**Mobile field imaging cart for plant phenotyping**

**Who and why**
- Crop research groups want chlorophyll fluorescence and colour images of plants in the plot, not in pots.
- One technician walks the trial with the cart and judges the images on the spot. Groups add their own sensors and do repairs at the station.

**What it does**
- A battery-driven cart that straddles the bed and images from above.
- Beds up to 600 mm wide; canopies 300 to 1,000 mm tall.
- Image field at least 300 x 300 mm, with a saturating white flash of at least 3,500 µmol/m²/s.
- Each image is tagged with a corrected satellite position.
- Carries 10 kg of optional sensors with the imager.
- One person changes the imaging height within two minutes.

**Driving**
- At least 0.8 m/s, forward along the bed; it turns on the headland.
- Climbs and holds on firm 15% slopes.
- Can be pushed by hand with flat batteries.
- Emergency stop within reach at both ends.

**Power**
- 24 V on board; 8 hours at an average of 200 W.
- Recharges overnight from the station's 16 A, 400 V five-pin IEC 60309 lead.

**Limits**
- At most 1,500 mm wide, 2,300 mm long and 2,400 mm high.
- 200 kg without optional sensors.
- Works outdoors in dust and rain: IP54.

**Business**
- 10 carts a year.
- A premium instrument: reliability and easy repair come before price, but tooling must make sense at this volume.
- The maker is a small instrument builder with machining, sheet-metal, welding, printing and electronics assembly, and regular suppliers of castings, mouldings, extrusions, gears, coatings and catalogue parts.

The designer's answer:

**Getting over the crop**

The canopy range decides the layout. With the imager fixed high enough for 1,000 mm plants, a 300 mm canopy lies about three times as far from the lamps, and far less of the flash reaches it. So the head must move. I want its underside 310 to 410 mm above the leaves, and I let it be locked at eight heights, 100 mm apart, from 620 to 1,320 mm.

That gives a portal: four corner posts on a 1,040 mm track, and four inner posts that guide a carriage. A welded steel frame would do, but these groups add sensors and mend things themselves. I choose sawn 40 x 40 mm slotted aluminium profile, screwed together. Knee braces stiffen the ends. Along the sides, the equipment boxes tie each corner post to its inner post, so no diagonals are needed there.

For loads I take 240 kg with sensors, 26 more than I estimate, about half of it on each pair of wheels. A stiff frame on rough ground rocks onto three wheels, so one castor may carry a whole end: 1.2 kN. If all of that had to pass through a corner box, its 1.5 mm outer wall would bear 1,200 / (444 x 1.5) = 1.8 MPa of shear, where it buckles at about 10.

**Two driven wheels, two castors**

Four driven wheels would need steering as well, or would scrub the soil in turns. Two driven wheels steer by their difference in speed, and castors follow. A 15% slope asks 240 x 9.81 x 0.1483 = 349 N, and rolling on firm ground, at 5% of the weight, 118 N more: 467 N.

Frame-mounted motors with chains would put the chains in wet leaves, so the motors go into the hubs. The motor gives 2.4 N m. Ungeared, two of them would push 2 x 2.4 / 0.16 = 30 N. Two gear stages, 75/30 and 96/12, make 20 to 1. At 90% efficiency that is 43 N m a wheel, or 540 N for the pair, and 810 N at the peak. At 1 m/s the motor turns at about 1,190 rpm. There is no freewheel, so a spring-applied 4 N m brake on the rotor holds 80 N m at the wheel, where the slope asks 28. Two turns of a knob on the axle's outer end lift that brake for pushing.

The peak of 65 N m leaves through 12 mm flats on a 16 mm axle. With about 7 mm between the contact forces that is 9 kN. In an 8 mm aluminium fork plate it would bear on some 42 mm², at 220 MPa on average and twice that at the edges, more than 6061 stands. Hence 6 mm torque plates of wear steel.

At a castor, 1.2 kN on 142 mm of trail is 170 N m. Two double-row 3205 bearings with centres 20.6 mm apart take it as 8.3 kN each. With the thrust that counts as about 9 kN, against about 14 kN static rating. A 600 N sideways blow at the ground, from a rut, would bring it to about 16 kN, over that rating. So larger bearings, or a taller cap that sets them further apart, must come before release, and rutted ground is to be tested. With the castor swung forward, its axle is 194 mm from the post and loads the post's foot with 233 N m. One M8 screw at 30 N m pulls about 19 kN; over half the post's width, 20 mm, the post would tip off its foot only at 375 N m. Four M5 screws and a bracket add to that.

**Raising the head without twisting it**

The carriage and head come to an estimated 36 kg; with sensors 46 kg, or 451 N. Two lead screws would leave the corners of an 820 mm carriage free to tilt, and four would need linking and would stand in the dust. I use four 2 mm wire ropes, wound on two drums on one shaft, so all corners rise together. A worm gearmotor of 14 N m on a 19 mm winding radius lifts 14 / 0.019 = 737 N, rated at 700, at 20 mm/s. The worm locks itself. Acetal sliders run in the inner posts' slots, and eye bolts level the carriage.

Hand-pulled index pins lock the carriage for work. Their contacts let the hoist run only with all four out, and a switch on each rope stops lowering when it goes slack.

**Light, heat and rain in one box**

Thirty-six LED clusters with reflectors surround the two lenses, on four identical boards. A flash draws 38 A, about 970 W; over 0.8 s that is 780 J. The boards sit on a 512 mm square aluminium spreader, 5 mm thick and 3.5 kg, which warms by a quarter of a degree per flash. Two fans are there for the average; how many flashes an hour they allow in the sun is to be worked out. The acrylic window sits on foam tape, and its screws clamp only metal. Hoods cover the side vents.

**Power and cables**

Four 25.6 V, 20 Ah packs hold 2,048 Wh. One pack in each corner box keeps the weight low and the crop's space free. Links between front and rear run through the hollow lower rails. Motor cables leave each axle inboard and climb the fork. One harness follows the right roof rail, and hanging loops feed the moving head. Two cabinets under the roof hold the control gear, except the motor controllers, which sit in the boxes by their wheels, and the flash board in the head. The 19 inch touchscreen leans at 15 degrees over the castor end, where the technician walks, with throttle and brake lever on the right post.

**Making ten a year**

Moulds and dies never pay at this volume. Profiles are sawn, drilled and tapped. Boxes, cabinets, head and screen housing are laser-cut, folded and welded from painted 5052. The corner boxes' lids are 2 mm thick, to press their gaskets between the screws too. Flat parts stay flat where they can. Feet, caps and the hubs' shells and covers are milled or turned from 6061, the axles and planet carriers from 42CrMo4. The gears are cut from 16MnCr5 and case-hardened, except the ring, which is shaped in 42CrMo4. Only the mast head, with its odd sensor pod, is printed. Motors, brakes, tyres, cameras, batteries and switchgear are bought.

**Putting it together**

Slot nuts go in first, then side frames, cross rails and braces. At each castor the bearings stand on a lip in the foot plate. The fork is pressed on with the anvil on the bare head of the king pin, and only then does the cap go over, so neither press works through the balls. Hub motors are built on the bench. Then follow carriage, hoist, head, boxes, cabinets, screen and cables, and last the roof. For service, each box opens with one lid, and the screen swings down once its two upper screws are out.

**Against the brief**

- Bed width: met. Near the ground the motor cables are the narrowest place and leave at least 750 mm. Higher up, the head's hanging network cable comes to about 330 mm from the centreline, still outside a 600 mm bed. Reversing is the catch: a castor can swing inward to about 180 mm from the centreline, so reversing belongs on the headland.
- Canopy: met. With the head at its highest working position, the shade flaps are at 1,256 mm.
- Image field and flash: to be tested. I estimate 4,200 µmol/m²/s at 400 mm.
- Position tag: met wherever the field has a mobile network. An RTK receiver with only its mast antenna would get no corrections, so it has a modem too, with an antenna on the roof, that brings them. The SIM card and the correction service are the group's own. Without a network the need is missed: does the buyer have such fields, which would take a base station and a radio?
- 10 kg of sensors: met by the hoist, 451 N against 700. They are screwed to the free slots of the carriage's front beam, some 600 mm between its hangers, and look down past the head. On the heat spreader they would need holes, and the head's sealant would have to be cut for each of them. A load far off centre is to be tested.
- Height change: the full 775 mm takes 39 s; with four pins to pull, to be timed.
- Speed: met, 1 m/s. Turning is to be tested: with a throttle alone the technician would have to turn the cart by its handle, so the throttle has a thumb rocker that sets the motors' difference in speed. Held to one side, it slows the wheel on that side to a standstill, and the other wheel pushes the cart round it, with 540 / 2 = 270 N at 1.04 m, or 281 N m. On firm ground the three rolling wheels, with 29.5 N each at 1.04, 1.56 and 1.88 m, ask 132 N m.
- Slope: the motors and brakes are strong enough, 467 N against 540 on firm ground. Grip is to be tested: the drive wheels carry about half the weight, and less uphill, so they need a friction of 0.4 to 0.5. Soft soil may need the peak rating.
- Pushing by hand: missed. On the level it is possible with both brakes released; the force is to be tested. But on a 15% slope the cart then runs away with 349 - 118 = 231 N, and with more on a paved road, which drags less, so a hand lever that closes both brakes when let go must replace the knobs. How it works both release rods, at the outer ends of the axles, has to be worked out. The model that follows has neither this lever, nor the stronger castor bearings, nor the cure for the packs' peaks and the lighter rails asked for below; all four hold up its release, the lever first.
- Emergency stops: met, one at each end, 1.70 m up on the screen's side and 1.62 m up on the rear header, both at arm's length.
- 24 V and 8 hours: met on capacity, 2,048 / 200 = 10 hours. The front right pack is nearest the main cable and may give 40% of the current. At the drives' peak, with 52 A in all, that is 21 A through a 20 A fuse, and 24 A if the hoist runs too. Either the controllers must cut such peaks short or the packs' shares be evened out before release, and long peaks need a test.
- Charging: met. 80 Ah at 20 A is 4 hours plus the taper.
- Size: met with the castors trailing, 1,345 mm over grip and release knob, 2,070 mm over the tyres, 2,149 mm to the antenna. The width is missed while the left castor is turned outward, as it then reaches 862 mm from the centreline, and the grip 711 mm on the other side. With both castors outward it is 1,724 mm, and wheel radius plus trail would have to shrink from 342 to 230 mm. A question to the buyer: must 1,500 mm hold while they swing?
- Mass: missed. I estimate 204 kg, the price of the wide portal. Boxes and screen housing in 304 would add about 21 kg, and roof and headers in 2 mm sheet 4, so the first are of 5052 and the others 1.5 mm thick. 4 kg must still go, and a lighter profile for the rails saves 6. That is only just enough, as the brakes' hand lever and the stronger castor bearings add some, so savings and stiffness are to be worked out.
- IP54: met at the mains inlet, where the common IP44 kind would miss it: it is IP67, with a cap. On an IP44 lead, charging stays under a roof. The rest is to be tested.
- Ten a year: met without moulds or dies. Price: not costed.

design.py (build123d, millimetres) builds the pieces and their assembly, and ends with product, the parts list, where each made piece names the folder of its shop programs. Its other words: bodies: what moves as one, the first standing still; joins: how the copies of a body hold; joints: a tree, each at 0 in the pose drawn; stops: copies that meet at the end of a range; couples: gears, screws, belts and cables; rolls: how it runs on the floor; cables: drawn only; order: each copy with the way it comes from, and how far; show: about six seconds of the product at work; along: threaded on before the wire is fixed; carries: the load of its use; yearly: how many are made in a year; spec: the ratings, loads, sizes and flows of such a product; drives: what moves each axis; tools: tool points with their payload. Part 1 of 5:

FILE: design.py
"""Rover FluorCam: a battery-driven portal cart that images chlorophyll fluorescence in the field.

x runs across the cart, y from the screen end (castors) to the drive end (hub motors), z up.
"""
import math
from collections import defaultdict
from contextlib import contextmanager

from build123d import *


# ---------------------------------------------------------------- frame
PROFILE = 40
HALF = PROFILE / 2
POST_X = 520                       # half the track
BASE = 1620                        # corner post to corner post
INSET = 400                        # corner post to inner post
MIDDLE = BASE / 2
INSIDE_X, OUTSIDE_X = POST_X - HALF, POST_X + HALF
FOOT_Z, ROOF_Z = 438, 1932         # underside of the corner posts, top of the roof rails
TOP_RAIL_Z, LOW_RAIL_Z = ROOF_Z - HALF, 1543
POST_TOP = ROOF_Z - PROFILE
SLOT = 10                          # the two 5 mm slots of a face, and the four cores, from the middle
CORE_D, CENTRE_D = 4.2, 6.8        # tapping sizes of M5 and M8
END_TAP = 22                       # depth of the threads in a profile's ends
HEAD_SINK, HEAD_WAY = 12, (14, 5)  # an M8 head bears on the slot's floor, and passes a hole in its lips
DUCT_W, DUCT_H, DUCT_WALL, DUCT_TOP = 120, 30, 3, 472
DUCT_LANE, BUNG_T = 30, 10         # the battery link runs this far outside the duct's middle
BRACE_Z, BRACE_ANGLE = 1285, 30    # where a brace's centre line meets the post; from upright
BRACE_LENGTH = (LOW_RAIL_Z - HALF - BRACE_Z) / math.cos(math.radians(BRACE_ANGLE))
BRACE_REACH = BRACE_LENGTH * math.sin(math.radians(BRACE_ANGLE))
GUSSET_T, GUSSET_HALF = 3, 23
PANEL_T = 1.5
RADIO, RADIO_STUD = (465, 1490.5), 14      # the modem's antenna on the roof, beside the data cabinet's side gland
PANEL_SCREWS_X = (-480, 0, 480)
ROOF_SCREWS_Y = (100, 570, BASE - 570, BASE - 100)
CLEAR = {3: 3.4, 4: 4.5, 5: 5.5, 6: 6.6, 8: 8.4, 10: 11, 12: 12.5}
PITCH = {3: 0.5, 4: 0.7, 5: 0.8, 6: 1, 8: 1.25, 10: 1.5, 12: 1.75}
CLINCH = {4: (5.4, 7.9, 2), 6: (8.7, 11, 4)}    # hole, body, height
GLAND_HOLE, WIDE_GLAND_HOLE, STUD_HOLE = 20.5, 25.5, 8      # for M20 and M25 glands
GASKET_T, GASKET_ROOM = 3, 2       # every gasket is closed-cell foam, squeezed by a third against a hard stop
TIGHT = 0.01                       # interference of a bearing's ring in or on steel, on the diameter
SNUG = TIGHT / 2
WARM_TIGHT = 0.025                 # of an outer ring in aluminium (N7), which keeps it to 70 degrees; those bearings have C3 clearance and retaining compound

# ---------------------------------------------------------------- feet and castors
FOOT_T, FOOT_SIDE, FOOT_FRONT = 18, 150, -35
BRACKET_T, BRACKET_H, BRACKET_HOLES, BRACKET_TAP = 10, 82, (10, 30, 50, 70), 15
SWIVEL_Y, TRAIL = 52, 142
CASTOR_R, CASTOR_W = 200, 100
SWIVEL_BEARING = (25, 52, 20.6)    # two double-row 3205, one over the other
SWIVEL_LIP, SWIVEL_CLEAR, SWIVEL_SPIGOT = 3, 45, 60      # the lip backs the outer rings while the cap is pressed on
CAP_SIZE, CAP_SCREWS = (90, 62, 34), (36, 21)
HEAD_SEAT = (14, 9)                # counterbore for an M8 cap screw
FOOT_TAP = 30                      # an M8 screw of grade 10.9, tightened to 30 N m, runs up the centre of each corner post
FOOT_CORNER = 11                   # from a foot plate's edges to the screws in its corners
BRIDGE_T, BRIDGE_L, BRIDGE_TOP = 15, 90, 414
LEG_T, LEG_GAP, LEG_END_R = 10, 112, 19
CASTOR_HUB = 75
KING_COLLAR = FOOT_Z - FOOT_T + SWIVEL_LIP - BRIDGE_TOP

# ---------------------------------------------------------------- drive wheels
DRIVE_R, DRIVE_W = 160, 118
FORK_GAP, FORK_T, FORK_L = 140, 8, 170
CROWN_SCREWS_Y = (-60, 0, 60)
TIE_Y, TIE_Z, TIE_D = 65, 340, 16
AXLE_D, AXLE_FLATS, TORQUE_T, TORQUE_ARM = 16, 12, 6, 45
FORK_CLIP = (52, 125)              # the motor cable's clip on the inner fork plate, from the axle

# Hub motor, along its axle from the middle of the wheel; the gears lie toward -z
SUN_TEETH, WHEEL_TEETH, FIRST_MODULE = 30, 75, 0.8
PINION_TEETH, RING_TEETH, SECOND_MODULE, PINION_SHIFT = 12, 96, 1, 0.45
BACKLASH = 0.1
PLANET_R = FIRST_MODULE * (SUN_TEETH + WHEEL_TEETH) / 2
PLANET_ANGLES = (0, 120, 240)
PILLAR_R = 52
HUB_RATIO = WHEEL_TEETH / SUN_TEETH * RING_TEETH / PINION_TEETH
MOTOR_TORQUES, GEAR_EFFICIENCY = (2.4, 3.6), 0.9      # N m at the controller's limits of 14 A and 21 A
BEAD_R, SHELL_R, SHELL_HALF, RIM_R = 82.5, 74, 44, 92.5
COVER_SCREW_R, COVER_SCREWS = 78.2, 8
RING_R, RING_W, RING_SCREW_R, RING_SCREWS = 58, 16, 54, 6
BEARING_Z = 48                     # inner faces of the two wheel bearings, and of the covers
CARRIER_Z, CARRIER_T, CARRIER_R = -24, 7.5, 62     # the face toward the planets
PILLAR_L, PILLAR_SPIGOT = 11, 2.5
LID_Z = CARRIER_Z + PILLAR_L
NEAR_SEAT, FAR_SEAT, PLANET_SEAT = (22.02, 19), (19.02, 16), 6.1      # bore and lip for a planet's bearings, whose outer rings slide in
KEY_W, SOCKET_D, SOCKET_L = 5, 15, 20      # the axle is pressed this deep into the carrier
SHIM_T, END_FLOAT = 0.5, 0.1       # the shim is chosen on assembly to leave the wheel this float
STATOR_KEY_L, STATOR_KEY_Z, STATOR_KEY_FLOOR, STATOR_KEY_TOP = 10, 33.5, 9, 14.3
STATOR_Z, STATOR_L, STATOR_R, STATOR_BORE_R = 8, 22, 58, 38
BRAKE_SCREW_R, BRAKE_Z = 27, 28
AXLE_END, AXLE_THREAD, AXLE_BORE, LEAD_Z = 101, 24, 8, 42
RELEASE_D, RELEASE_Z, RELEASE_PIN, RELEASE_LIFT = 4, 18, 36, 2      # a rod and a cross pin in the axle lift the brake's armature
RELEASE_ROD_D, RELEASE_TAP, RELEASE_THREAD, KNOB_THREAD = 8, 16, 20, 12

# ---------------------------------------------------------------- lift
CARRIAGE_Z, CARRIAGE_X = 904, 477
LIFT = (-50, 725)                  # at the bottom, 34 are left between shade flap and lower rail for a finger
INDEX_PITCH, INDEX_HOLES, INDEX_D, PIN_STROKE = 100, 8, 8.5, 8
SLIDER_H, SLIDER_L, SLIDER_PLAY, SLIDER_SCREWS = 50, 56, 0.3, (36, 64)
SLEEVE_D = 16
SLIDER_W = OUTSIDE_X + 1 - CARRIAGE_X - HALF
TAB_T, TAB_HALF = 10, 13
EYE_UP, EYE_L, EYE_WASHER = 14, 70, 2      # the eye bolts level the carriage by 7 each way
SENSOR = (16, 36, 12)              # a limit sensor sees the pin tab 3 mm before the stop
SENSORS_Z = [CARRIAGE_Z + end + beyond * (TAB_HALF + 1 + SENSOR[1] / 2) for end, beyond in zip(LIFT, (-1, 1))]
SLACK_Z, SLACK_SCREWS, SLACK_ROLLER = 1770, 22, 10      # a slack-rope switch on each inner post
DRUM_R = 19                        # to the middle of the rope
HOIST_Y, HOIST_Z = INSET + 52, 1885
ROPE_Y = HOIST_Y - DRUM_R
SHEAVE_Y, SHEAVE_Z, SHEAVE_T = BASE - ROPE_Y - DRUM_R, HOIST_Z - 2 * DRUM_R, 5
SHEAVE_SPACER = 15                 # brings the sheave over its eye bolt and within 2 degrees of the drum's lane
SHAFT_D, SHAFT_HALF = 15, 494
BLOCK_X, BLOCK_W, BLOCK_L, BLOCK_OVER, BLOCK_CLEAR = 428, 30, 54, 36, 26
BLOCK_SEAT, DRUM_PIN = (32 - TIGHT, 9), 12
GEARMOTOR_X, GEARBOX_W, GEARBOX_SCREWS = 150, 50, 22

# ---------------------------------------------------------------- imaging head
HEAD_W, HEAD_L, HEAD_T, HEAD_LOW, HEAD_TOP = 694, BASE - 2 * INSET, 2, 620, 860
BAR_X, BAR_Z = HEAD_W / 2 + HALF, (641, 722)
HANGER_T, HANGER_TOP_W, HANGER_SCREW_X = 3, 90, 34
LIP_H, LIP_SCREW_Z, LIP_SCREWS_X = 20, 632, (-316, -158, 0, 158, 316)
HEAD_BAR_SCREWS_Y, HOOD_SCREWS_Y = (-330, 330), (-330, 0, 330)
HOOD_OUT, HOOD_SLOPE, HOOD_DROP = 100, 30, 44
FLAP_OUT, FLAP_LIP, FLAP_LOW = 52, 46, 556
LAMP_PITCH, LAMP_OPENING = 80, 470      # six rows of six lamps round the lens
REFLECTOR = (12, 33, 45)           # a paraboloid: radius at the board and at the mouth, depth
LENS_HOLE, COLOUR_HOLE, COLOUR_Y = 54, 38, -LAMP_PITCH
WINDOW_SIDE, WINDOW_T, WINDOW_HOLE, GASKET_STOP_D = 520, 3, 10, 8
WINDOW_WASHER = 1.2                # the gasket presses the window against these; the screws clamp only metal
STANDOFF_AT, STANDOFF_L, SPREADER_SIDE, SPREADER_T = 247, 50, 512, 5
STANDOFFS = [(x * STANDOFF_AT, y * STANDOFF_AT) for x in (-1, 0, 1) for y in (-1, 0, 1) if x or y]
WINDOW_Z = HEAD_LOW + HEAD_T + GASKET_ROOM
SPREADER_Z = WINDOW_Z + WINDOW_T + WINDOW_WASHER + STANDOFF_L
BOARD_T, LED_BOARD, LED_CENTRE = 1.6, 196, 1.5 * LAMP_PITCH
LED_SCREWS = [(x * LAMP_PITCH / 2, y * LAMP_PITCH / 2) for x in (-2, -1, 1, 2) for y in (-2, -1, 1, 2) if abs(x * y) < 4]
LED_PLUG, LED_PLUG_HOLE = (60, -40), 26      # where the leads leave an LED board
THERMAL_PAD_T = 0.5
FLASH_PLUGS = {"supply": (-42, 38), "bus": (-62, 38), "lamp 1": (66, -8), "lamp 2": (66, 18), "lamp 3": (-66, 18), "lamp 4": (-66, -8),
               "left fan": (-15, 38), "right fan": (45, 38), "main camera": (45, -38), "colour camera": (-45, -38), "switch": (60, -38)}
VEHICLE_PLUGS = {"supply": (-55, 38), "safety": (-25, 38), "hoist": (50, 38), "left drive": (-66, 5), "head": (66, 5),
                 "receiver": (-48, -38), "right drive": (-16, -38), "display": (16, -38), "computer": (48, -38)}
CARD, CARD_SCREWS, CARD_LIFT = (160, 100), [(x * 75, y * 45) for x in (-1, 1) for y in (-1, 1)], 8
FLASH_AT = (0, 165)
CAMERA_BRIDGE_T, CAMERA_BRIDGE_H, CAMERA_BRIDGE_W, CAMERA_BRIDGE_Y = 2, 18, 110, (-115, 50)
CAMERA_BRIDGE_SCREWS = [(x * 68, y) for x in (-1, 1) for y in (-100, 25)]
HEAD_SWITCH_AT, HEAD_SWITCH_SCREWS, CUT_OUT_AT, CUT_OUT_SCREWS = (135, -20), 42, (-130, 60), 12
CAMERA_SCREWS, COLOUR_SCREWS = 31, 19
FAN_HOLE, FAN_SCREWS, FAN_SIDE = 92, 51, 114
VENT_SLOT, VENT_PITCH, VENT_SLOTS, VENT_MAT = (28, 8), 24, 8, (188, 40, 5)      # an air outlet and its filter mat
HEAD_VENTS_Y = [k * VENT_PITCH * VENT_SLOTS for k in (-1, 0, 1)]
HEAD_FANS_X, HEAD_FAN_Z = (-170, 170), 770
HEAD_GLAND_X, HEAD_GLAND_Z = 292, 803
PIN_GLAND_Y = 320                  # in the head's top, from its middle: for the index pins' leads

# ---------------------------------------------------------------- boxes, cabinets, screen
BOX_T, BOX_LID_T, BOX_L, BOX_W = 1.5, 2, 322, 150
RIM, RIM_T, CABINET_RIM_T, SCREEN_RIM_T = 20, 3, 4, 2      # a frame is welded into the mouth of each box
BOX_DEPTH = BOX_W - BOX_T
FRONT_BOX_Z, REAR_BOX_Z = (479, 923), (469, 989)
BOX_SPACER = INSET - PROFILE - BOX_L
TIE_BLOCK = (100, 25, 5)           # welded all round into each corner: the boxes tie the corner posts to the inner ones
BOX_GLAND_OUT, BOX_GLANDS_Z = 50, (860, 809)
BATTERY = (220, 200, 90)
PAD_T, PAD_ROOM = 20, 19
STRAP_T, STRAP_W, STRAP_ARM, STRAP_STUD = 2, 40, 30, 128
FUSE_STUDS, FUSE_ABOVE = 34, 45
CONTROLLER_STUDS, CONTROLLER_ABOVE = 88, 150
PLUG_OUT, PLUG_Z, PLUG_SCREWS, PLUG_HOLE = 62, 521, 25, 10
CABINET, CABINET_T, CABINET_X, CABINET_Z = (400, 410, 158), 2, 220, 1725
CABINET_STRAP_T, CABINET_SCREWS = 6, (100, 145)
CABINET_BACK = BASE - HALF - CABINET_STRAP_T
CABINET_GLANDS = (-150, -50, 50, 150)
CABINET_SIDE_GLAND, CABINET_VENT_DEPTH = 150, 80
CABINET_FAN, CABINET_SOCKET = (-110, 0), (-12, -148)
PLATE_SIDE, PLATE_T, PLATE_LIFT = 340, 2, 10
DIN_Y, DIN_L, DIN_SCREWS, VEHICLE_AT = 75, 320, 150, (0, -65)
SCREEN, SCREEN_T, SCREEN_TILT, SCREEN_CENTRE = (506, 418, 108), 1.5, 15, (0, -220, 1687)
SCREEN_DOOR = (510, 422, 22)       # its lip overlaps the housing
SCREEN_POST_L = SCREEN[2] - 2 * SCREEN_T
PC_BEZEL, PC_BODY, PC_GLASS, PC_PICTURE = (460, 376, 8), (420, 336, 55), (418, 342), (376, 301)
PC_SCREWS = [(x * 220, y * 178) for x in (-1, 1) for y in (-1, 1)] + [(0, -178), (0, 178)]
SCREEN_PIVOT_DEPTH, STAY_PIVOT = 65, 189
SCREEN_GLANDS_X, SCREEN_HANDLE_X, SCREEN_HANDLE_SPAN = (21, 83, 131, 188), -112, 150
ARM_T, ARM_W, ARM_FOOT, ARM_SCREWS = 3, 38, 48, (19, 37)
STOP_HOLE, REAR_STOP = 22.5, (460, 1620)

# ---------------------------------------------------------------- fittings on the posts
MAST_D, MAST_WALL, MAST_OUT, MAST_Z = 20, 2, 23, (930, 2090)
MAST_LEAD_Z, MAST_LEAD_D = 1860, 11      # where the mast head's leads leave the tube
MAST_CLAMPS_Z, CLAMP_SIZE = (950, 1295, 1658), (39, 40, 35)
MAST_HEAD_Z, MAST_HEAD_H = 2057, 92
ISOLATOR_Z, ISOLATOR, INLET_Z = 1060, (78, 104, 80), 1098
MOUNT_T, MOUNT_SCREW_X = 3, 29
ISOLATOR_SPAN, INLET_SPAN = 105, 76
GUARD_Z = 1110                     # the charging lead's fuse and diode, behind the right post
CHARGER, CHARGER_X, CHARGER_SCREW_X = (170, 260, 70), -250, 70      # behind the front header
EARTH_X = -80                      # where the mains' earth is screwed to the frame
HANDLE_Z, HANDLE_D, HANDLE_L, HANDLE_PLATE, HANDLE_SCREW = 1348, 22, 160, (40, 70, 5), 26
DISPLAY_Z, DISPLAY_SCREW = 1474, 30
CLIP_BORE, CLIP_SCREW = 16, 20
HARNESS_BORE, HARNESS_CLIPS_Y = 28, (160, 600, 1020, 1460)      # the harness runs outside the right roof rail

X, Y, Z = Vector(1, 0, 0), Vector(0, 1, 0), Vector(0, 0, 1)
LOW = (Align.CENTER, Align.CENTER, Align.MIN)
HIGH = (Align.CENTER, Align.CENTER, Align.MAX)
CUT = Mode.SUBTRACT


# ================================================================ helpers for sketches and features
def corners(x, y):
    return [(-x, -y), (x, -y), (x, y), (-x, y)]


def polar(radius, angle):
    return radius * math.cos(math.radians(angle)), radius * math.sin(math.radians(angle))


def bolt_circle(radius, count, start=0):
    return [polar(radius, start + 360 * k / count) for k in range(count)]


def at_height(points, z):
    return [(x, y, z) for x, y in points]


def outline(points, plane=Plane.XY, radius=0):
    """A closed outline on a plane, its corners rounded if a radius is given."""
    turn = sum(a[0] * b[1] - a[1] * b[0] for a, b in zip(points, [*points[1:], points[0]]))
    with BuildSketch(plane) as sketch:
        Polygon(*(points if turn > 0 else points[::-1]), align=None)
        if radius:
            fillet(sketch.vertices(), radius)
    return sketch.sketch


def panel(width, height, radius=0, plane=Plane.XY, centre=(0, 0)):
    return outline([(centre[0] + x, centre[1] + y) for x, y in corners(width / 2, height / 2)], plane, radius)


def section(points):
    """Half the section of a round piece, as (radius, z)."""
    return outline(points, Plane.XZ)


def holes(points, d, depth, way=-Z):
    """Round holes that start at the points."""
    with Locations(*[Plane(tuple(p), z_dir=way) for p in points]):
        Cylinder(d / 2, depth, align=LOW, mode=CUT)


def rod(point, d, length, way=Z):
    with Locations(Plane(tuple(point), z_dir=way)):
        Cylinder(d / 2, length, align=LOW)


def countersunk(points, size, depth, way=-Z):
    """Holes for ISO 10642 screws."""
    holes(points, CLEAR[size], depth, way)
    with Locations(*[Plane(tuple(p), z_dir=way) for p in points]):
        Cone(1.12 * size, CLEAR[size] / 2, 1.12 * size - CLEAR[size] / 2, align=LOW, mode=CUT)


def bent_section(plane, t, legs):
    """Sheet that starts at the plane's origin along its x and runs through legs of (bend angle, straight length); the inside radius is t."""
    point, heading = Vector(0, 0), 0
    with BuildSketch(plane) as sketch:
        with BuildLine():
            Line((0, 0), (0, t))
            for angle, length in legs:
                if angle:
                    up = Vector(*polar(1, heading + 90))
                    centre = point + up * (2 * t if angle > 0 else -t)
                    for start in (point, point + up * t):
                        ThreePointArc(*[centre + (start - centre).rotate(Axis.Z, angle * k) for k in (0, 0.5, 1)])
                    point, heading = centre + (point - centre).rotate(Axis.Z, angle), heading + angle
                up, run = Vector(*polar(t, heading + 90)), Vector(*polar(length, heading))
                Line(point, point + run)
                Line(point + up, point + up + run)
                point += run
            Line(point, point + up)
        make_face()
    return sketch.sketch


def flange(origin, outward, width, t, legs, up=Z):
    """Bends sheet on from the middle of an edge."""
    extrude(bent_section(Plane(tuple(origin), x_dir=outward, z_dir=outward.cross(up)), t, legs), width / 2, both=True)


def tray(width, height, depth, t):
    """A folded box, open toward +z; its corner seams are welded and polished, but drawn 0.2 open"""
    Box(width - 4 * t, height - 4 * t, t, align=LOW)
    for out, across, along in ((X, width, height), (-X, width, height), (Y, height, width), (-Y, height, width)):
        flange(out * (across / 2 - 2 * t), out, along - 4 * t, t, [(90, depth - 2 * t)])
        with Locations(Plane(out * (across - t) / 2 + Z * 2 * t, x_dir=out, z_dir=Z)):
            Box(t, along - 2 * t - 0.4, depth - 2 * t, align=LOW)


def vent(plane, t):
    """A row of slots along the plane's x."""
    with BuildSketch(plane) as slots:
        with GridLocations(VENT_PITCH, 1, VENT_SLOTS, 1):
            SlotOverall(*VENT_SLOT, rotation=90)
    extrude(slots.sketch, t, both=True, mode=CUT)


def lid_screws(width, height, across, up):
    """Screws round a lid, over the rim: so many along the top and bottom, so many up each side."""
    x, y = width / 2 - 12, height / 2 - 12
    return ([(s * x, (y - 12) * (2 * k / (up - 1) - 1)) for s in (-1, 1) for k in range(up)]
            + [(width * ((k + 1) / (across + 1) - 0.5), s * y) for s in (-1, 1) for k in range(across)])


def gear_outline(module, teeth, shift, backlash, root, tip, z):
    """Involute teeth of 20 degrees, the first on +x."""
    involute = lambda angle: math.tan(angle) - angle
    pressure = math.radians(20)
    base = module * teeth / 2 * math.cos(pressure)
    half = lambda r: math.degrees((math.pi / 2 + 2 * shift * math.tan(pressure) - backlash / module) / teeth + involute(pressure) - involute(math.acos(min(base / r, 1))))
    foot = max(base, root + 0.3 * module)
    radii, fillet_angle = (foot, 0.55 * foot + 0.45 * tip, tip), math.degrees(0.16 * module / root)
    pitch = 360 / teeth
    with BuildLine() as tooth:
        ThreePointArc(*[polar(r, -half(r)) for r in radii])
        Line(polar(tip, -half(tip)), polar(tip, half(tip)))
        ThreePointArc(*[polar(r, half(r)) for r in radii])
        Polyline(polar(foot, half(foot)), polar(root, half(foot) + fillet_angle), polar(root, pitch - half(foot) - fillet_angle), polar(foot, pitch - half(foot)))
    return Face(Wire([edge.rotate(Axis.Z, k * pitch) for k in range(teeth) for edge in tooth.edges()])).moved(Pos(0, 0, z))


def mirrored(points):
    return [*points, *[(x, -y) for x, y in points[::-1]]]


def two_slot_section():
    """Stock profile 40 x 40 with two 5 mm slots a face, four M5 cores and an M8 centre."""
    slot = mirrored([(21, 2.65), (18.2, 2.65), (18.2, 5), (16.6, 5), (13.5, 1.9)])
    void = mirrored([(18, 3.2), (15.7, 3.2), (13.3, 5.6), (8, 5.6), (6.2, 4)])
    with BuildSketch() as sketch:
        RectangleRounded(PROFILE, PROFILE, 2)
        with PolarLocations(0, 4):
            Polygon(*void, align=None, mode=CUT)
            for side in (-SLOT, SLOT):
                Polygon(*[(x, y + side) for x, y in slot], align=None, mode=CUT)
        Circle(CENTRE_D / 2, mode=CUT)
        with Locations(*corners(SLOT, SLOT)):
            Circle(CORE_D / 2, mode=CUT)
    return sketch.sketch


def one_slot_section():
    """Stock profile 40 x 40 with one 8 mm slot a face and an M8 centre."""
    slot = mirrored([(21, 4.1), (15.7, 4.1), (15.7, 10), (11.4, 10), (HALF - HEAD_SINK, 6.6)])
    with BuildSketch() as sketch:
        RectangleRounded(PROFILE, PROFILE, 3)
        with PolarLocations(0, 4):
            Polygon(*slot, align=None, mode=CUT)
        Circle(CENTRE_D / 2, mode=CUT)
        with Locations(*corners(15, 15)):
            Circle(2.9, mode=CUT)
    return sketch.sketch


def tap_centres(length):
    holes([(0, 0, 0)], 8, END_TAP, Z)
    holes([(0, 0, length)], 8, END_TAP)


def tap_cores(z, way):
    holes(at_height(corners(SLOT, SLOT), z), 5, END_TAP, way)


# ================================================================ frame
CORNER_POST_L, INNER_POST_L = POST_TOP - FOOT_Z, POST_TOP - DUCT_TOP
INDEX_Z = [CARRIAGE_Z - DUCT_TOP + k * INDEX_PITCH for k in range(INDEX_HOLES)]
ROOF_RAIL_SCREWS = [HALF + y for y in (0, INSET, BASE - INSET, BASE)]
CARRIAGE_RAIL_SCREWS = [HALF, HEAD_L - HALF]
EYES = [ROPE_Y - INSET, BASE - ROPE_Y - INSET]
CARRIAGE_BEAM_L = 2 * (CARRIAGE_X - HALF)
DUCT_L = HEAD_L + PROFILE


def make_corner_post():
    with BuildPart() as post:
        extrude(two_slot_section(), CORNER_POST_L)
        holes([(0, 0, CORNER_POST_L)], 8, END_TAP)
        tap_cores(0, Z)
        holes([(0, 0, 0)], 8, FOOT_TAP, Z)
        holes([(HALF, 0, LOW_RAIL_Z - FOOT_Z)], CLEAR[8], PROFILE, -X)
    return post.part


def make_inner_post():
    """Guides the carriage; the index pins enter its row of holes."""
    with BuildPart() as post:
        extrude(two_slot_section(), INNER_POST_L)
        tap_centres(INNER_POST_L)
        holes([(HALF, 0, z) for z in INDEX_Z], INDEX_D, PROFILE, -X)
    return post.part


def make_brace():
    with BuildPart() as brace:
        extrude(two_slot_section().moved(Pos(0, 0, -PROFILE)), BRACE_LENGTH + 2 * PROFILE)
        split(bisect_by=Plane((0, 0, 0), z_dir=(math.cos(math.radians(BRACE_ANGLE)), 0, math.sin(math.radians(BRACE_ANGLE)))))
        split(bisect_by=Plane((0, 0, BRACE_LENGTH), z_dir=(math.sin(math.radians(BRACE_ANGLE)), 0, -math.cos(math.radians(BRACE_ANGLE)))))
    return brace.part


def bored_rail(length, screws):
    with BuildPart() as rail:
        extrude(one_slot_section(), length)
        holes([(HALF, 0, z) for z in screws], CLEAR[8], PROFILE, -X)
        holes([(HALF, 0, z) for z in screws], *HEAD_WAY, -X)
    return rail.part


def tapped_rail(length):
    with BuildPart() as rail:
        extrude(one_slot_section(), length)
        tap_centres(length)
    return rail.part


def make_roof_rail():
    return bored_rail(BASE + PROFILE, ROOF_RAIL_SCREWS)


def make_cross_rail():
    return tapped_rail(2 * INSIDE_X)


def make_carriage_rail():
    with BuildPart() as rail:
        add(bored_rail(HEAD_L, CARRIAGE_RAIL_SCREWS))
        holes([(0, HALF, z) for z in EYES], CLEAR[5], PROFILE, -Y)      # for the eye bolts
    return rail.part


def make_carriage_beam():
    return tapped_rail(CARRIAGE_BEAM_L)


def make_lower_rail():
    """Ties the inner posts of one side, and is the duct for the battery link."""
    with BuildPart() as rail:
        extrude(panel(DUCT_W, DUCT_H, 2), DUCT_L)
        extrude(panel(DUCT_W - 2 * DUCT_WALL, DUCT_H - 2 * DUCT_WALL), DUCT_L, mode=CUT)
        ends = (HALF, DUCT_L - HALF)
        holes([(0, DUCT_H / 2, z) for z in ends], CLEAR[8], DUCT_WALL, -Y)
        holes([(0, -DUCT_H / 2, z) for z in ends], 16, DUCT_WALL, Y)      # for the screw's head
    return rail.part


def make_duct_bung():
    """Set into the lower rail's end with sealant; the battery link passes through it"""
    with BuildPart() as bung:
        extrude(panel(DUCT_W - 2 * DUCT_WALL, DUCT_H - 2 * DUCT_WALL, 1), BUNG_T)
        holes([(DUCT_LANE, 0, 0)], 9, BUNG_T, Z)
    return bung.part


def on_brace(along, across):
    """A point of a brace, from where its centre line meets the post: inward and up."""
    return tuple(Vector(across, along).rotate(Axis.Z, -BRACE_ANGLE))[:2]


KNEE_POST_SCREWS = [(-HALF + x, y) for x in (-SLOT, SLOT) for y in (-49, 12)]
KNEE_BRACE_SCREWS = [on_brace(68, -SLOT), on_brace(68, SLOT), on_brace(15, SLOT)]
BRACE_TOP = LOW_RAIL_Z - HALF - BRACE_Z
TOP_RAIL_SCREWS = [(BRACE_REACH + x, BRACE_TOP + HALF) for x in (-12, 12)]
TOP_BRACE_SCREWS = [on_brace(BRACE_LENGTH - along, side) for along in (25, 46) for side in (-SLOT, SLOT)]
GUSSET_OVER = 37


def make_knee_gusset():
    with BuildPart() as gusset:
        extrude(outline([(-PROFILE, -58), (-8, -58), on_brace(80, HALF), on_brace(80, -HALF), (0, PROFILE), (0, 21), (-PROFILE, 21)], radius=2), GUSSET_T)
        holes(at_height(KNEE_POST_SCREWS + KNEE_BRACE_SCREWS, GUSSET_T), CLEAR[5], GUSSET_T)
    return gusset.part


def make_top_gusset():
    left, right = BRACE_REACH - GUSSET_HALF, BRACE_REACH + GUSSET_HALF
    with BuildPart() as gusset:
        extrude(outline([(left, BRACE_TOP + GUSSET_OVER), (left, BRACE_TOP), on_brace(BRACE_LENGTH - 55, -HALF), on_brace(BRACE_LENGTH - 55, HALF),
                         (right, BRACE_TOP), (right, BRACE_TOP + GUSSET_OVER)], radius=2), GUSSET_T)
        holes(at_height(TOP_RAIL_SCREWS + TOP_BRACE_SCREWS, GUSSET_T), CLEAR[5], GUSSET_T)
    return gusset.part


HEADER_LOW = LOW_RAIL_Z - HALF
HEADER_H = ROOF_Z + PANEL_T - HEADER_LOW
HEADER_SCREWS = [(x, z - HEADER_LOW) for x in PANEL_SCREWS_X for z in (LOW_RAIL_Z, TOP_RAIL_Z)]
ARM_SCREWS_X = [SCREEN[0] / 2 + x for x in ARM_SCREWS]
ROOF_SCREWS = [(x, y) for x in (-POST_X, POST_X) for y in ROOF_SCREWS_Y] + [(0, y) for y in (0, INSET, BASE)]


def make_front_header():
    with BuildPart() as header:
        extrude(panel(2 * OUTSIDE_X, HEADER_H, 2, centre=(0, HEADER_H / 2)), PANEL_T)
        for side in (-1, 1):
            extrude(panel(2 * GUSSET_HALF + 1, 2 * GUSSET_OVER + 1, 2, centre=(side * (INSIDE_X - BRACE_REACH), 0)), PANEL_T, mode=CUT)
        arms = [(side * x, z - HEADER_LOW) for side in (-1, 1) for x in ARM_SCREWS_X for z in (LOW_RAIL_Z, TOP_RAIL_Z)]
        holes(at_height(HEADER_SCREWS + arms, PANEL_T), CLEAR[5], PANEL_T)
    return header.part


def make_rear_header():
    with BuildPart() as header:
        extrude(panel(2 * OUTSIDE_X, HEADER_H, 2, centre=(0, HEADER_H / 2)), PANEL_T)
        holes(at_height(HEADER_SCREWS, PANEL_T), CLEAR[5], PANEL_T)
        holes([(REAR_STOP[0], REAR_STOP[1] - HEADER_LOW, PANEL_T)], STOP_HOLE, PANEL_T)      # stop button
    return header.part


def make_roof():
    with BuildPart() as roof:
        extrude(panel(2 * OUTSIDE_X, BASE + PROFILE - 1, 3, centre=(0, MIDDLE)), PANEL_T)
        holes(at_height(ROOF_SCREWS, PANEL_T), CLEAR[6], PANEL_T)
        holes([(*RADIO, PANEL_T)], CLEAR[12], PANEL_T)      # the modem's antenna
    return roof.part


# ================================================================ feet and castors
BRACKET_Y = -HALF - BRACKET_T / 2
FOOT_SCREWS = corners(SLOT, SLOT) + [(0, BRACKET_Y)]
CAP_HOLES = corners(*CAP_SCREWS)
LASHING_HOLES = [(x, FOOT_FRONT + FOOT_SIDE / 2 + y) for x, y in corners(*[FOOT_SIDE / 2 - FOOT_CORNER] * 2)]


def make_foot_bracket():
    """Stiffens a corner post on its plate."""
    with BuildPart() as bracket:
        extrude(panel(PROFILE, BRACKET_H, 2, centre=(0, BRACKET_H / 2)), BRACKET_T)
        holes([(x, y, BRACKET_T) for x in (-SLOT, SLOT) for y in BRACKET_HOLES], CLEAR[5], BRACKET_T)
        holes([(0, 0, BRACKET_T / 2)], 5, BRACKET_TAP, Y)
    return bracket.part


def post_holes():
    countersunk(at_height(FOOT_SCREWS, -FOOT_T), 5, FOOT_T, Z)
    holes([(0, 0, 0)], CLEAR[8], FOOT_T)
    holes([(0, 0, -FOOT_T)], *HEAD_SEAT, Z)


def make_foot_plate():
    """The post stands at its origin; the swivel bearings' outer rings sit on a lip in it. Its corners take lashing eyes for transport, and screws until then."""
    with BuildPart() as plate:
        extrude(panel(FOOT_SIDE, FOOT_SIDE, 6, centre=(0, FOOT_FRONT + FOOT_SIDE / 2)), -FOOT_T)
        holes([(0, SWIVEL_Y, 0)], SWIVEL_SPIGOT, FOOT_T - SWIVEL_LIP)
        holes([(0, SWIVEL_Y, 0)], SWIVEL_CLEAR, FOOT_T)
        with Locations((0, SWIVEL_Y, 0)):
            Cone(SWIVEL_SPIGOT / 2, SWIVEL_SPIGOT / 2 + 0.5, 0.5, align=HIGH, mode=CUT)
        holes([(x, SWIVEL_Y + y, 0) for x, y in CAP_HOLES], 8, FOOT_T)
        holes(at_height(LASHING_HOLES, 0), 6, FOOT_T)
        post_holes()
    return plate.part


CAP_SPIGOT = (SWIVEL_SPIGOT - 0.08, FOOT_T - SWIVEL_LIP - 0.2)      # diameter, length
CAP_SEAT = 2 * SWIVEL_BEARING[2] - FOOT_T + SWIVEL_LIP
KING_HEAD, CLAMP_WASHER = 4, 6
CAP_ROOM = CAP_SEAT + KING_HEAD + 1


def make_swivel_cap():
    """Holds both swivel bearings in one bore, takes the castor's thrust from them and shuts the rain out."""
    spigot, reach = CAP_SPIGOT
    with BuildPart() as cap:
        extrude(panel(*CAP_SIZE[:2], 6), CAP_SIZE[2])
        rod((0, 0, 0), spigot, reach, -Z)
        holes([(0, 0, -reach)], SWIVEL_BEARING[1] - WARM_TIGHT, reach + CAP_SEAT, Z)
        holes([(0, 0, 0)], SWIVEL_CLEAR, CAP_ROOM, Z)
        with Locations((0, 0, -reach)):
            Cone(SWIVEL_BEARING[1] / 2 + 0.5, (SWIVEL_BEARING[1] - WARM_TIGHT) / 2, 0.5, align=LOW, mode=CUT)
        holes(at_height(CAP_HOLES, 0), CLEAR[8], CAP_SIZE[2], Z)
        holes(at_height(CAP_HOLES, CAP_SIZE[2]), *HEAD_SEAT)
    return cap.part


KING_TOP, KING_FOOT_D, KING_TAP = KING_COLLAR + 2 * SWIVEL_BEARING[2], 24, 28
KING_PIN = [(6, -14), (11.5, -14), (KING_FOOT_D / 2 + 0.02, -13.5), (KING_FOOT_D / 2 + 0.02, 1), (12.5 + SNUG, 2), (12.5 + SNUG, KING_TOP), (16, KING_TOP),
            (16, KING_TOP + KING_HEAD - 0.5), (15.5, KING_TOP + KING_HEAD), (0, KING_TOP + KING_HEAD), (0, KING_TAP - 14), (6, KING_TAP - 14)]
SWIVEL_COLLAR = [(12.55, 0), (20, 0), (20, KING_COLLAR - 3), (16, KING_COLLAR - 1), (16, KING_COLLAR), (12.55, KING_COLLAR)]


def make_king_pin():
    with BuildPart() as pin:
        revolve(section(KING_PIN), Axis.Z)
    return pin.part


def make_swivel_collar():
    """The bolt under the bridge clamps it and both inner rings against the king pin's head."""
    with BuildPart() as collar:
        revolve(section(SWIVEL_COLLAR), Axis.Z)
    return collar.part


def make_fork_bridge():
    with BuildPart() as bridge:
        extrude(panel(LEG_GAP + 2 * LEG_T, BRIDGE_L, 2), -BRIDGE_T)
        holes([(0, 0, 0)], KING_FOOT_D, BRIDGE_T)
    return bridge.part


def make_fork_leg():
    """The axle is at its origin; x runs toward the swivel."""
    top = BRIDGE_TOP - BRIDGE_T - CASTOR_R
    near, far = (TRAIL - BRIDGE_L / 2, top), (TRAIL + BRIDGE_L / 2, top)
    touch = lambda p, side: polar(LEG_END_R, math.degrees(math.atan2(p[1], p[0]) + side * math.acos(LEG_END_R / math.hypot(*p))))
    with BuildPart() as leg:
        with BuildSketch():
            with BuildLine():
                Polyline(touch(far, -1), far, near, touch(near, 1))
                ThreePointArc(touch(near, 1), polar(LEG_END_R, 235), touch(far, -1))
            make_face()
            Circle(CLEAR[12] / 2, mode=CUT)
        extrude(amount=LEG_T)
    return leg.part


BUSH_L = (LEG_GAP - CASTOR_HUB) / 2
WHEEL_BUSH = [(6.1, -13), (9.5, -13), (9.99, -12.5), (9.99, 0), (13.5, 0), (13.5, BUSH_L - 0.5), (13, BUSH_L), (6.1, BUSH_L)]
SPACER_HALF = CASTOR_HUB / 2 - 14
WHEEL_SPACER = [(6.25, -SPACER_HALF), (13, -SPACER_HALF), (13.5, 0.5 - SPACER_HALF), (13.5, SPACER_HALF - 0.5), (13, SPACER_HALF), (6.25, SPACER_HALF)]


def make_wheel_bush():
    with BuildPart() as bush:
        revolve(section(WHEEL_BUSH), Axis.Z)
    return bush.part


def make_wheel_spacer():
    with BuildPart() as spacer:
        revolve(section(WHEEL_SPACER), Axis.Z)
    return spacer.part


# ================================================================ drive forks
CROWN_TAP = 20
FORK_SCREWS = [(y, FOOT_Z - FOOT_T / 2 - DRIVE_R) for y in CROWN_SCREWS_Y] + [(y, TIE_Z - DRIVE_R) for y in (-TIE_Y, TIE_Y)]
TIE_ROD = [(0, CROWN_TAP), (4, CROWN_TAP), (4, 0), (TIE_D / 2 - 0.5, 0), (TIE_D / 2, 0.5), (TIE_D / 2, FORK_GAP - 0.5), (TIE_D / 2 - 0.5, FORK_GAP),
           (4, FORK_GAP), (4, FORK_GAP - CROWN_TAP), (0, FORK_GAP - CROWN_TAP)]


def make_fork_crown():
    with BuildPart() as crown:
        extrude(panel(FORK_GAP, FORK_L, 2), -FOOT_T)
        post_holes()
        for side in (-1, 1):
            holes([(side * FORK_GAP / 2, y, -FOOT_T / 2) for y in CROWN_SCREWS_Y], 8, CROWN_TAP, X * -side)
    return crown.part


def make_fork_plate():
    """The axle is at its origin, in a slot that is open downward."""
    top, waist, toe, slot, crown = FOOT_Z - DRIVE_R, 160, -25, AXLE_FLATS / 2 + 0.15, AXLE_D / 2 + 0.05
    with BuildPart() as plate:
        extrude(outline([(-FORK_L / 2, top), (-FORK_L / 2, waist), (-28, toe), (28, toe), (FORK_L / 2, waist), (FORK_L / 2, top)], radius=6), FORK_T)
        with BuildSketch():
            with BuildLine():
                seat = math.sqrt(crown ** 2 - slot ** 2)
                Polyline((-slot, seat), (-slot, toe + 3), (-slot - 3, toe), (slot + 3, toe), (slot, toe + 3), (slot, seat))
                ThreePointArc((slot, seat), (0, crown), (-slot, seat))
            make_face()
        extrude(amount=FORK_T, mode=CUT)
        holes(at_height(FORK_SCREWS, FORK_T), 9, FORK_T)
        holes([(0, TORQUE_ARM, FORK_T)], 6, FORK_T)
        holes([(side * FORK_CLIP[0], FORK_CLIP[1] + CLIP_SCREW, FORK_T) for side in (-1, 1)], 5, FORK_T)
    return plate.part


def make_tie_rod():
    with BuildPart() as tie:
        revolve(section(TIE_ROD), Axis.Z)
    return tie.part


def make_torque_plate():
    """Holds the axle by its flats against the motor's torque."""
    with BuildPart() as plate:
        extrude(outline([(-19, -17), (19, -17), (10, TORQUE_ARM + 11), (-10, TORQUE_ARM + 11)], radius=8), TORQUE_T)
        with BuildSketch():
            Circle(AXLE_D / 2 + 0.15)
            Rectangle(AXLE_FLATS + 0.25, 20, mode=Mode.INTERSECT)
        extrude(amount=TORQUE_T, mode=CUT)
        holes([(0, TORQUE_ARM, TORQUE_T)], CLEAR[6], TORQUE_T)
    return plate.part


# ================================================================ hub motor; every section as (radius, z) in its place on the axle
FORK_Z = FORK_GAP / 2
WHEEL_SEAT_R, ROTOR_SEAT_R, SOCKET_Z = 9.99, 8.485, CARRIER_Z - SOCKET_L      # the inner rings stand still, and slide on
AXLE_TIP = [(WHEEL_SEAT_R, FORK_Z - 0.3), (WHEEL_SEAT_R - 0.3, FORK_Z), (AXLE_D / 2, FORK_Z), (AXLE_D / 2, AXLE_END - 1), (AXLE_D / 2 - 1, AXLE_END)]
AXLE = [(0, SOCKET_Z + 1), (7, SOCKET_Z + 1), (SOCKET_D / 2 + 0.02, SOCKET_Z + 2.5), (SOCKET_D / 2 + 0.02, CARRIER_Z), (8.2, CARRIER_Z), (ROTOR_SEAT_R, CARRIER_Z + 0.3),
        (ROTOR_SEAT_R, 14), (10.3, 14), (10.3, 25), (14, 25), (14, BRAKE_Z), (12.02, BRAKE_Z), (12.02, BEARING_Z - 0.5), (11.5, BEARING_Z), (WHEEL_SEAT_R, BEARING_Z),
        *AXLE_TIP, (0, AXLE_END)]
LEAD_SLOT = 10
AXLE_BORE_END = LEAD_Z - LEAD_SLOT / 2
RELEASE_WAY, RELEASE_SLOT = RELEASE_ROD_D + 0.2, RELEASE_D + 1
RELEASE_ROD = (RELEASE_THREAD - RELEASE_LIFT - AXLE_END, RELEASE_Z - RELEASE_D / 2)      # from the knob's tip to the cross pin
SHELL = [(SHELL_R + 1, -SHELL_HALF), (BEAD_R, -SHELL_HALF), (BEAD_R, SHELL_HALF), (SHELL_R + 1, SHELL_HALF), (SHELL_R, SHELL_HALF - 1), (SHELL_R, 1 - SHELL_HALF)]
SHELL_TAP = 12
O_RING_Z, O_RING_GROOVE, O_RING_R = 40, 2.65, 72.4
COVER_RIM_Z, COVER_FACE_Z = 49, 54
COVER = [(69, 36), (SHELL_R - 0.6, 36), (SHELL_R - 0.03, 37), (SHELL_R - 0.03, SHELL_HALF), (RIM_R - 2, SHELL_HALF), (RIM_R, SHELL_HALF + 2), (RIM_R, 48), (RIM_R - 1, COVER_RIM_Z),
         (72, COVER_RIM_Z), (64, COVER_FACE_Z), (32, COVER_FACE_Z), (25, 61), (25, 67), (24, 68), (11, 68), (11, 66), (17.5, 66), (17.5, 60),
         (21 - WARM_TIGHT / 2, 60), (21 - WARM_TIGHT / 2, BEARING_Z + 0.5), (21.5, BEARING_Z),
         (RING_R + 0.03, BEARING_Z), (RING_R + 0.03, 45.5), (RING_R + 0.5, 45), (69, 45)]
RING_TIP_R = SECOND_MODULE * (RING_TEETH / 2 - 0.9 + PINION_SHIFT)
RING = [(RING_TIP_R, -BEARING_Z), (RING_R - 0.5, -BEARING_Z), (RING_R, 0.5 - BEARING_Z), (RING_R, RING_W - BEARING_Z - 0.5), (RING_R - 0.5, RING_W - BEARING_Z),
        (RING_TIP_R + 2, RING_W - BEARING_Z), (RING_TIP_R, RING_W - BEARING_Z - 1.2)]      # the teeth's ends are chamfered, to find the pinions
SHIM_Z = SHIM_T + END_FLOAT - BEARING_Z
CARRIER = [(3, -AXLE_END), *[(r, -z) for r, z in AXLE_TIP[::-1]], (WHEEL_SEAT_R, SHIM_Z), (13, SHIM_Z), (13, -46.5), (17, -45.5), (17, CARRIER_Z - CARRIER_T), (CARRIER_R - 0.5, CARRIER_Z - CARRIER_T),
           (CARRIER_R, CARRIER_Z - CARRIER_T + 0.5), (CARRIER_R, CARRIER_Z - 0.5), (CARRIER_R - 0.5, CARRIER_Z), (SOCKET_D / 2, CARRIER_Z), (SOCKET_D / 2, SOCKET_Z),
           (RELEASE_WAY / 2, SOCKET_Z), (RELEASE_WAY / 2, RELEASE_TAP - AXLE_END), (3, RELEASE_TAP - AXLE_END)]
LID_BORE_R = 17
CARRIER_LID = [(LID_BORE_R, LID_Z), (CARRIER_R - 0.5, LID_Z), (CARRIER_R, LID_Z + 0.5), (CARRIER_R, LID_Z + CARRIER_T - 0.5), (CARRIER_R - 0.5, LID_Z + CARRIER_T), (LID_BORE_R, LID_Z + CARRIER_T)]
PILLAR = [(2.1, CARRIER_Z - 2.2), (3.6, CARRIER_Z - 2.2), (3.99, CARRIER_Z - 1.8), (3.99, CARRIER_Z), (7, CARRIER_Z),
          (7, LID_Z), (3.99, LID_Z), (3.99, LID_Z + 1.8), (3.6, LID_Z + 2.2), (2.1, LID_Z + 2.2)]
PINION_R = SECOND_MODULE * (PINION_TEETH / 2 + 1 + PINION_SHIFT)
PINION_Z = (1.5 - BEARING_Z, CARRIER_Z - 6)
JOURNALS = (5.003, 4.51, 4.003)      # k5, s6, k5: radii under the near bearing, the planet wheel and the far bearing
PINION = [(0, PINION_Z[0]), (PINION_R - 0.4, PINION_Z[0]), (PINION_R, PINION_Z[0] + 0.4), (PINION_R, PINION_Z[1] - 1), (6.2, PINION_Z[1] - 1), (6.2, PINION_Z[1]),
          (JOURNALS[0], PINION_Z[1]), (JOURNALS[0], CARRIER_Z - 0.3), (JOURNALS[1], CARRIER_Z + 0.2), (JOURNALS[1], LID_Z - 0.7),
          (JOURNALS[2], LID_Z - 0.2), (JOURNALS[2], LID_Z + 5.6), (3.6, LID_Z + 6), (0, LID_Z + 6)]
WHEEL_R, WHEEL_Z = FIRST_MODULE * (WHEEL_TEETH / 2 + 1), (CARRIER_Z + 1, LID_Z - 1)

PLANET_WHEEL = [(4.9, CARRIER_Z), (6.2, CARRIER_Z), (6.2, WHEEL_Z[0] - 0.7), (6.9, WHEEL_Z[0]), (WHEEL_R, WHEEL_Z[0]), (WHEEL_R, WHEEL_Z[1]), (6.4, WHEEL_Z[1]),
                (5.7, WHEEL_Z[1] + 0.7), (5.7, LID_Z), (4.5, LID_Z), (4.5, CARRIER_Z + 0.5)]
SUN_R, SUN_Z, SUN_SPIGOT_R = FIRST_MODULE * (SUN_TEETH / 2 + 1), (CARRIER_Z + 0.5, LID_Z - 0.5), 10.78
SUN = [(8.75, SUN_Z[0]), (SUN_R - 0.4, SUN_Z[0]), (SUN_R, SUN_Z[0] + 0.4), (SUN_R, SUN_Z[1]), (SUN_SPIGOT_R, SUN_Z[1]), (SUN_SPIGOT_R, -5), (10.4, -4.5), (8.75, -4.5)]
ROTOR_HUB = [(11.1, SUN_Z[1]), (15, SUN_Z[1]), (15, -4.5), (23, -4.5), (23, -2), (19.03, -2), (19.03, 2), (18.5, 2.6), (18.5, 13.5), (18, 14), (15.4, 14),
             (15 - WARM_TIGHT / 2, 13.6), (15 - WARM_TIGHT / 2, 0), (13, 0), (13, -4), (10.75, -4), (10.75, SUN_Z[1] + 0.4)]
MAGNET_R, CUP_Z = 64, STATOR_Z + STATOR_L + 2
ROTOR_CUP = [(19, -2), (66.5, -2), (67.5, -1), (67.5, CUP_Z - 0.5), (67, CUP_Z), (MAGNET_R + 0.53, CUP_Z), (MAGNET_R + 0.03, CUP_Z - 0.5),
             (MAGNET_R + 0.03, STATOR_Z), (62, STATOR_Z), (62, 2), (19, 2)]
STATOR_CARRIER = [(34, STATOR_Z), (STATOR_BORE_R - 0.5, STATOR_Z), (STATOR_BORE_R - 0.02, STATOR_Z + 0.5), (STATOR_BORE_R - 0.02, STATOR_Z + STATOR_L), (40, STATOR_Z + STATOR_L),
                  (40, 32), (39, 33), (18, 33), (18, 36.5), (17.5, 37), (12, 37), (12, BRAKE_Z + 0.5), (12.5, BRAKE_Z), (34, BRAKE_Z)]
BRAKE_SCREWS, BRAKE_WAYS, BRAKE_WAY_D = bolt_circle(BRAKE_SCREW_R, 3, 60), bolt_circle(BRAKE_SCREW_R, 3), 10
PLANETS = [polar(PLANET_R, a) for a in PLANET_ANGLES]
PILLARS = [polar(PILLAR_R, a + 60) for a in PLANET_ANGLES]
JACK_SCREWS = bolt_circle(COVER_SCREW_R, 2, 180 / COVER_SCREWS)      # two of its own screws push a cover off


def axle_flats(end):
    with Locations(*[(x * (AXLE_FLATS / 2 + 2), 0, end * (FORK_Z + AXLE_END) / 2) for x in (-1, 1)]):
        Box(4, 20, AXLE_END - FORK_Z, mode=CUT)


def make_hub_axle():
    """The motor's side of the axle; the gears' side is one with the planet carrier."""
    with BuildPart() as axle:
        revolve(section(AXLE), Axis.Z)
        axle_flats(1)
        with BuildSketch(Plane.YZ.offset(-STATOR_KEY_FLOOR)):
            with Locations((0, STATOR_KEY_Z)):
                SlotOverall(STATOR_KEY_L, KEY_W, rotation=90)
        extrude(amount=-5, mode=CUT)
        holes([(0, 0, AXLE_END)], AXLE_BORE, AXLE_END - AXLE_BORE_END)      # the motor cable's way
        with BuildSketch(Plane.YZ):
            with Locations((0, LEAD_Z)):
                SlotOverall(LEAD_SLOT, AXLE_BORE, rotation=90)
        extrude(amount=15, mode=CUT)
        holes([(0, 0, RELEASE_Z)], RELEASE_WAY, RELEASE_Z - SOCKET_Z)
        with Locations((0, 0, RELEASE_Z)):
            Cone(RELEASE_WAY / 2, 0, 0.3 * RELEASE_WAY, align=LOW, mode=CUT)      # the drill's point
        with BuildSketch(Plane.YZ):
            with Locations((0, RELEASE_Z + RELEASE_LIFT / 2)):
                SlotOverall(RELEASE_SLOT + RELEASE_LIFT, RELEASE_SLOT, rotation=90)
        extrude(amount=15, both=True, mode=CUT)
    return axle.part


def make_release_rod():
    with BuildPart() as push_rod:
        Cylinder(RELEASE_ROD_D / 2, RELEASE_ROD[1] - RELEASE_ROD[0], align=LOW)
    return push_rod.part


def make_hub_shell():
    """Motor housing and tyre seat in one."""
    with BuildPart() as shell:
        revolve(section(SHELL), Axis.Z)
        for side in (-1, 1):
            holes(at_height(bolt_circle(COVER_SCREW_R, COVER_SCREWS), side * SHELL_HALF), 4, SHELL_TAP, Z * -side)
    return shell.part


def hub_cover(ring):
    """Rim flange, wheel bearing's seat and lip seal's seat in one."""
    with BuildPart() as cover:
        revolve(section(COVER), Axis.Z)
        revolve(section([(O_RING_R + r, O_RING_Z + z) for r, z in ((0, -O_RING_GROOVE / 2), (3, -O_RING_GROOVE / 2), (3, O_RING_GROOVE / 2), (0, O_RING_GROOVE / 2))]), Axis.Z, mode=CUT)
        holes(at_height(bolt_circle(COVER_SCREW_R, COVER_SCREWS), SHELL_HALF), CLEAR[4], 5, Z)
        holes(at_height(JACK_SCREWS, SHELL_HALF), 4, 5, Z)
        if ring:
            holes(at_height(bolt_circle(RING_SCREW_R, RING_SCREWS), BEARING_Z), CLEAR[4], 6, Z)
    return cover.part


def make_gear_cover():
    return hub_cover(True)


def make_motor_cover():
    return hub_cover(False)


def ring_teeth():
    return gear_outline(SECOND_MODULE, RING_TEETH, PINION_SHIFT, -BACKLASH, RING_TIP_R - 0.4, SECOND_MODULE * (RING_TEETH / 2 + 1.25 + PINION_SHIFT), -BEARING_Z)


def make_ring_gear():
    with BuildPart() as ring:
        revolve(section(RING), Axis.Z)
        extrude(ring_teeth(), RING_W, dir=Z, mode=CUT)
        holes(at_height(bolt_circle(RING_SCREW_R, RING_SCREWS), -BEARING_Z), 4, RING_W, Z)
    return ring.part


def planet_seats(z, way, seat, lip):
    holes(at_height(PLANETS, z), seat, PLANET_SEAT, way)
    holes(at_height(PLANETS, z), lip, CARRIER_T, way)
    holes(at_height(PILLARS, z), 8, PILLAR_SPIGOT, way)


def make_planet_carrier():
    """The planets stay where they are and the ring turns; the carrier's own stub takes that torque to the fork."""
    with BuildPart() as carrier:
        revolve(section(CARRIER), Axis.Z)
        axle_flats(-1)
        planet_seats(CARRIER_Z, -Z, *NEAR_SEAT)
        holes(at_height(PILLARS, CARRIER_Z), 4, CARRIER_T)
    return carrier.part


def make_carrier_lid():
    with BuildPart() as lid:
        revolve(section(CARRIER_LID), Axis.Z)
        planet_seats(LID_Z, Z, *FAR_SEAT)
        holes(at_height(PILLARS, LID_Z), CLEAR[4], CARRIER_T, Z)
    return lid.part


def make_carrier_pillar():
    with BuildPart() as pillar:
        revolve(section(PILLAR), Axis.Z)
    return pillar.part


def hobbed(blank, module, teeth, span, shift=0):
    with BuildPart() as gear:
        revolve(section(blank), Axis.Z)
        teeth_outline = gear_outline(module, teeth, shift, BACKLASH, module * (teeth / 2 - 1.25 + shift), module * (teeth / 2 + 1.1 + shift), span[0])
        gaps = Face(Wire.make_circle(module * (teeth / 2 + 3), Plane.XY.offset(span[0])), [teeth_outline.outer_wire()])
        extrude(gaps, span[1] - span[0], dir=Z, mode=CUT)
    return gear.part


def make_planet_pinion():
    return hobbed(PINION, SECOND_MODULE, PINION_TEETH, PINION_Z, PINION_SHIFT)


def make_planet_wheel():
    return hobbed(PLANET_WHEEL, FIRST_MODULE, WHEEL_TEETH, WHEEL_Z)


def make_sun_gear():
    return hobbed(SUN, FIRST_MODULE, SUN_TEETH, SUN_Z)


def make_rotor_hub():
    with BuildPart() as hub:
        revolve(section(ROTOR_HUB), Axis.Z)
    return hub.part


def make_rotor_cup():
    with BuildPart() as cup:
        revolve(section(ROTOR_CUP), Axis.Z)
    return cup.part


def make_stator_carrier():
    with BuildPart() as carrier:
        revolve(section(STATOR_CARRIER), Axis.Z)
        holes(at_height(BRAKE_SCREWS, BRAKE_Z), CLEAR[4], 5, Z)
        holes(at_height(BRAKE_WAYS, BRAKE_Z), BRAKE_WAY_D, 5, Z)      # ways for the brake's leads and for air
        with Locations((-STATOR_KEY_TOP / 2, 0, BRAKE_Z)):
            Box(STATOR_KEY_TOP, KEY_W, 10, align=LOW, mode=CUT)
    return carrier.part


# ================================================================ lift
RIB_W, RIB_L = 4.6, 4
SLIDER_RIBS = [POST_X + side - CARRIAGE_X - HALF for side in (-SLOT, SLOT)]


def make_slider():
    """x runs outward from the carriage rail, y away from the post; its two ribs run in the post's slots."""
    ribs = [p for x in SLIDER_RIBS for p in ((x - RIB_W / 2, 0), (x - RIB_W / 2, -RIB_L), (x + RIB_W / 2, -RIB_L), (x + RIB_W / 2, 0))]
    with BuildPart() as slider:
        extrude(outline([(0, 0), *ribs, (SLIDER_W, 0), (SLIDER_W, SLIDER_L), (0, SLIDER_L)]), SLIDER_H / 2, both=True)
        holes([(SLIDER_W, y - HALF - SLIDER_PLAY, 0) for y in SLIDER_SCREWS], SLEEVE_D, SLIDER_W, -X)
    return slider.part


SLIDER_SLEEVE = [(CLEAR[8] / 2, 0), (SLEEVE_D / 2 - 0.5, 0), (SLEEVE_D / 2 + 0.04, 1), (SLEEVE_D / 2 + 0.04, SLIDER_W), (CLEAR[8] / 2, SLIDER_W)]


def make_slider_sleeve():
    with BuildPart() as sleeve:
        revolve(section(SLIDER_SLEEVE), Axis.Z)
    return sleeve.part


def make_pin_tab():
    """Carries an index pin, at its origin, outside the post."""
    end = SLIDER_SCREWS[1] + 11
    with BuildPart() as tab:
        extrude(outline([(-TAB_HALF, -TAB_HALF), (end, -11), (end, 11), (-TAB_HALF, TAB_HALF)], radius=6), TAB_T)
        holes([(0, 0, TAB_T)], 12, TAB_T)
        holes([(x, 0, TAB_T) for x in SLIDER_SCREWS], CLEAR[8], TAB_T)
    return tab.part
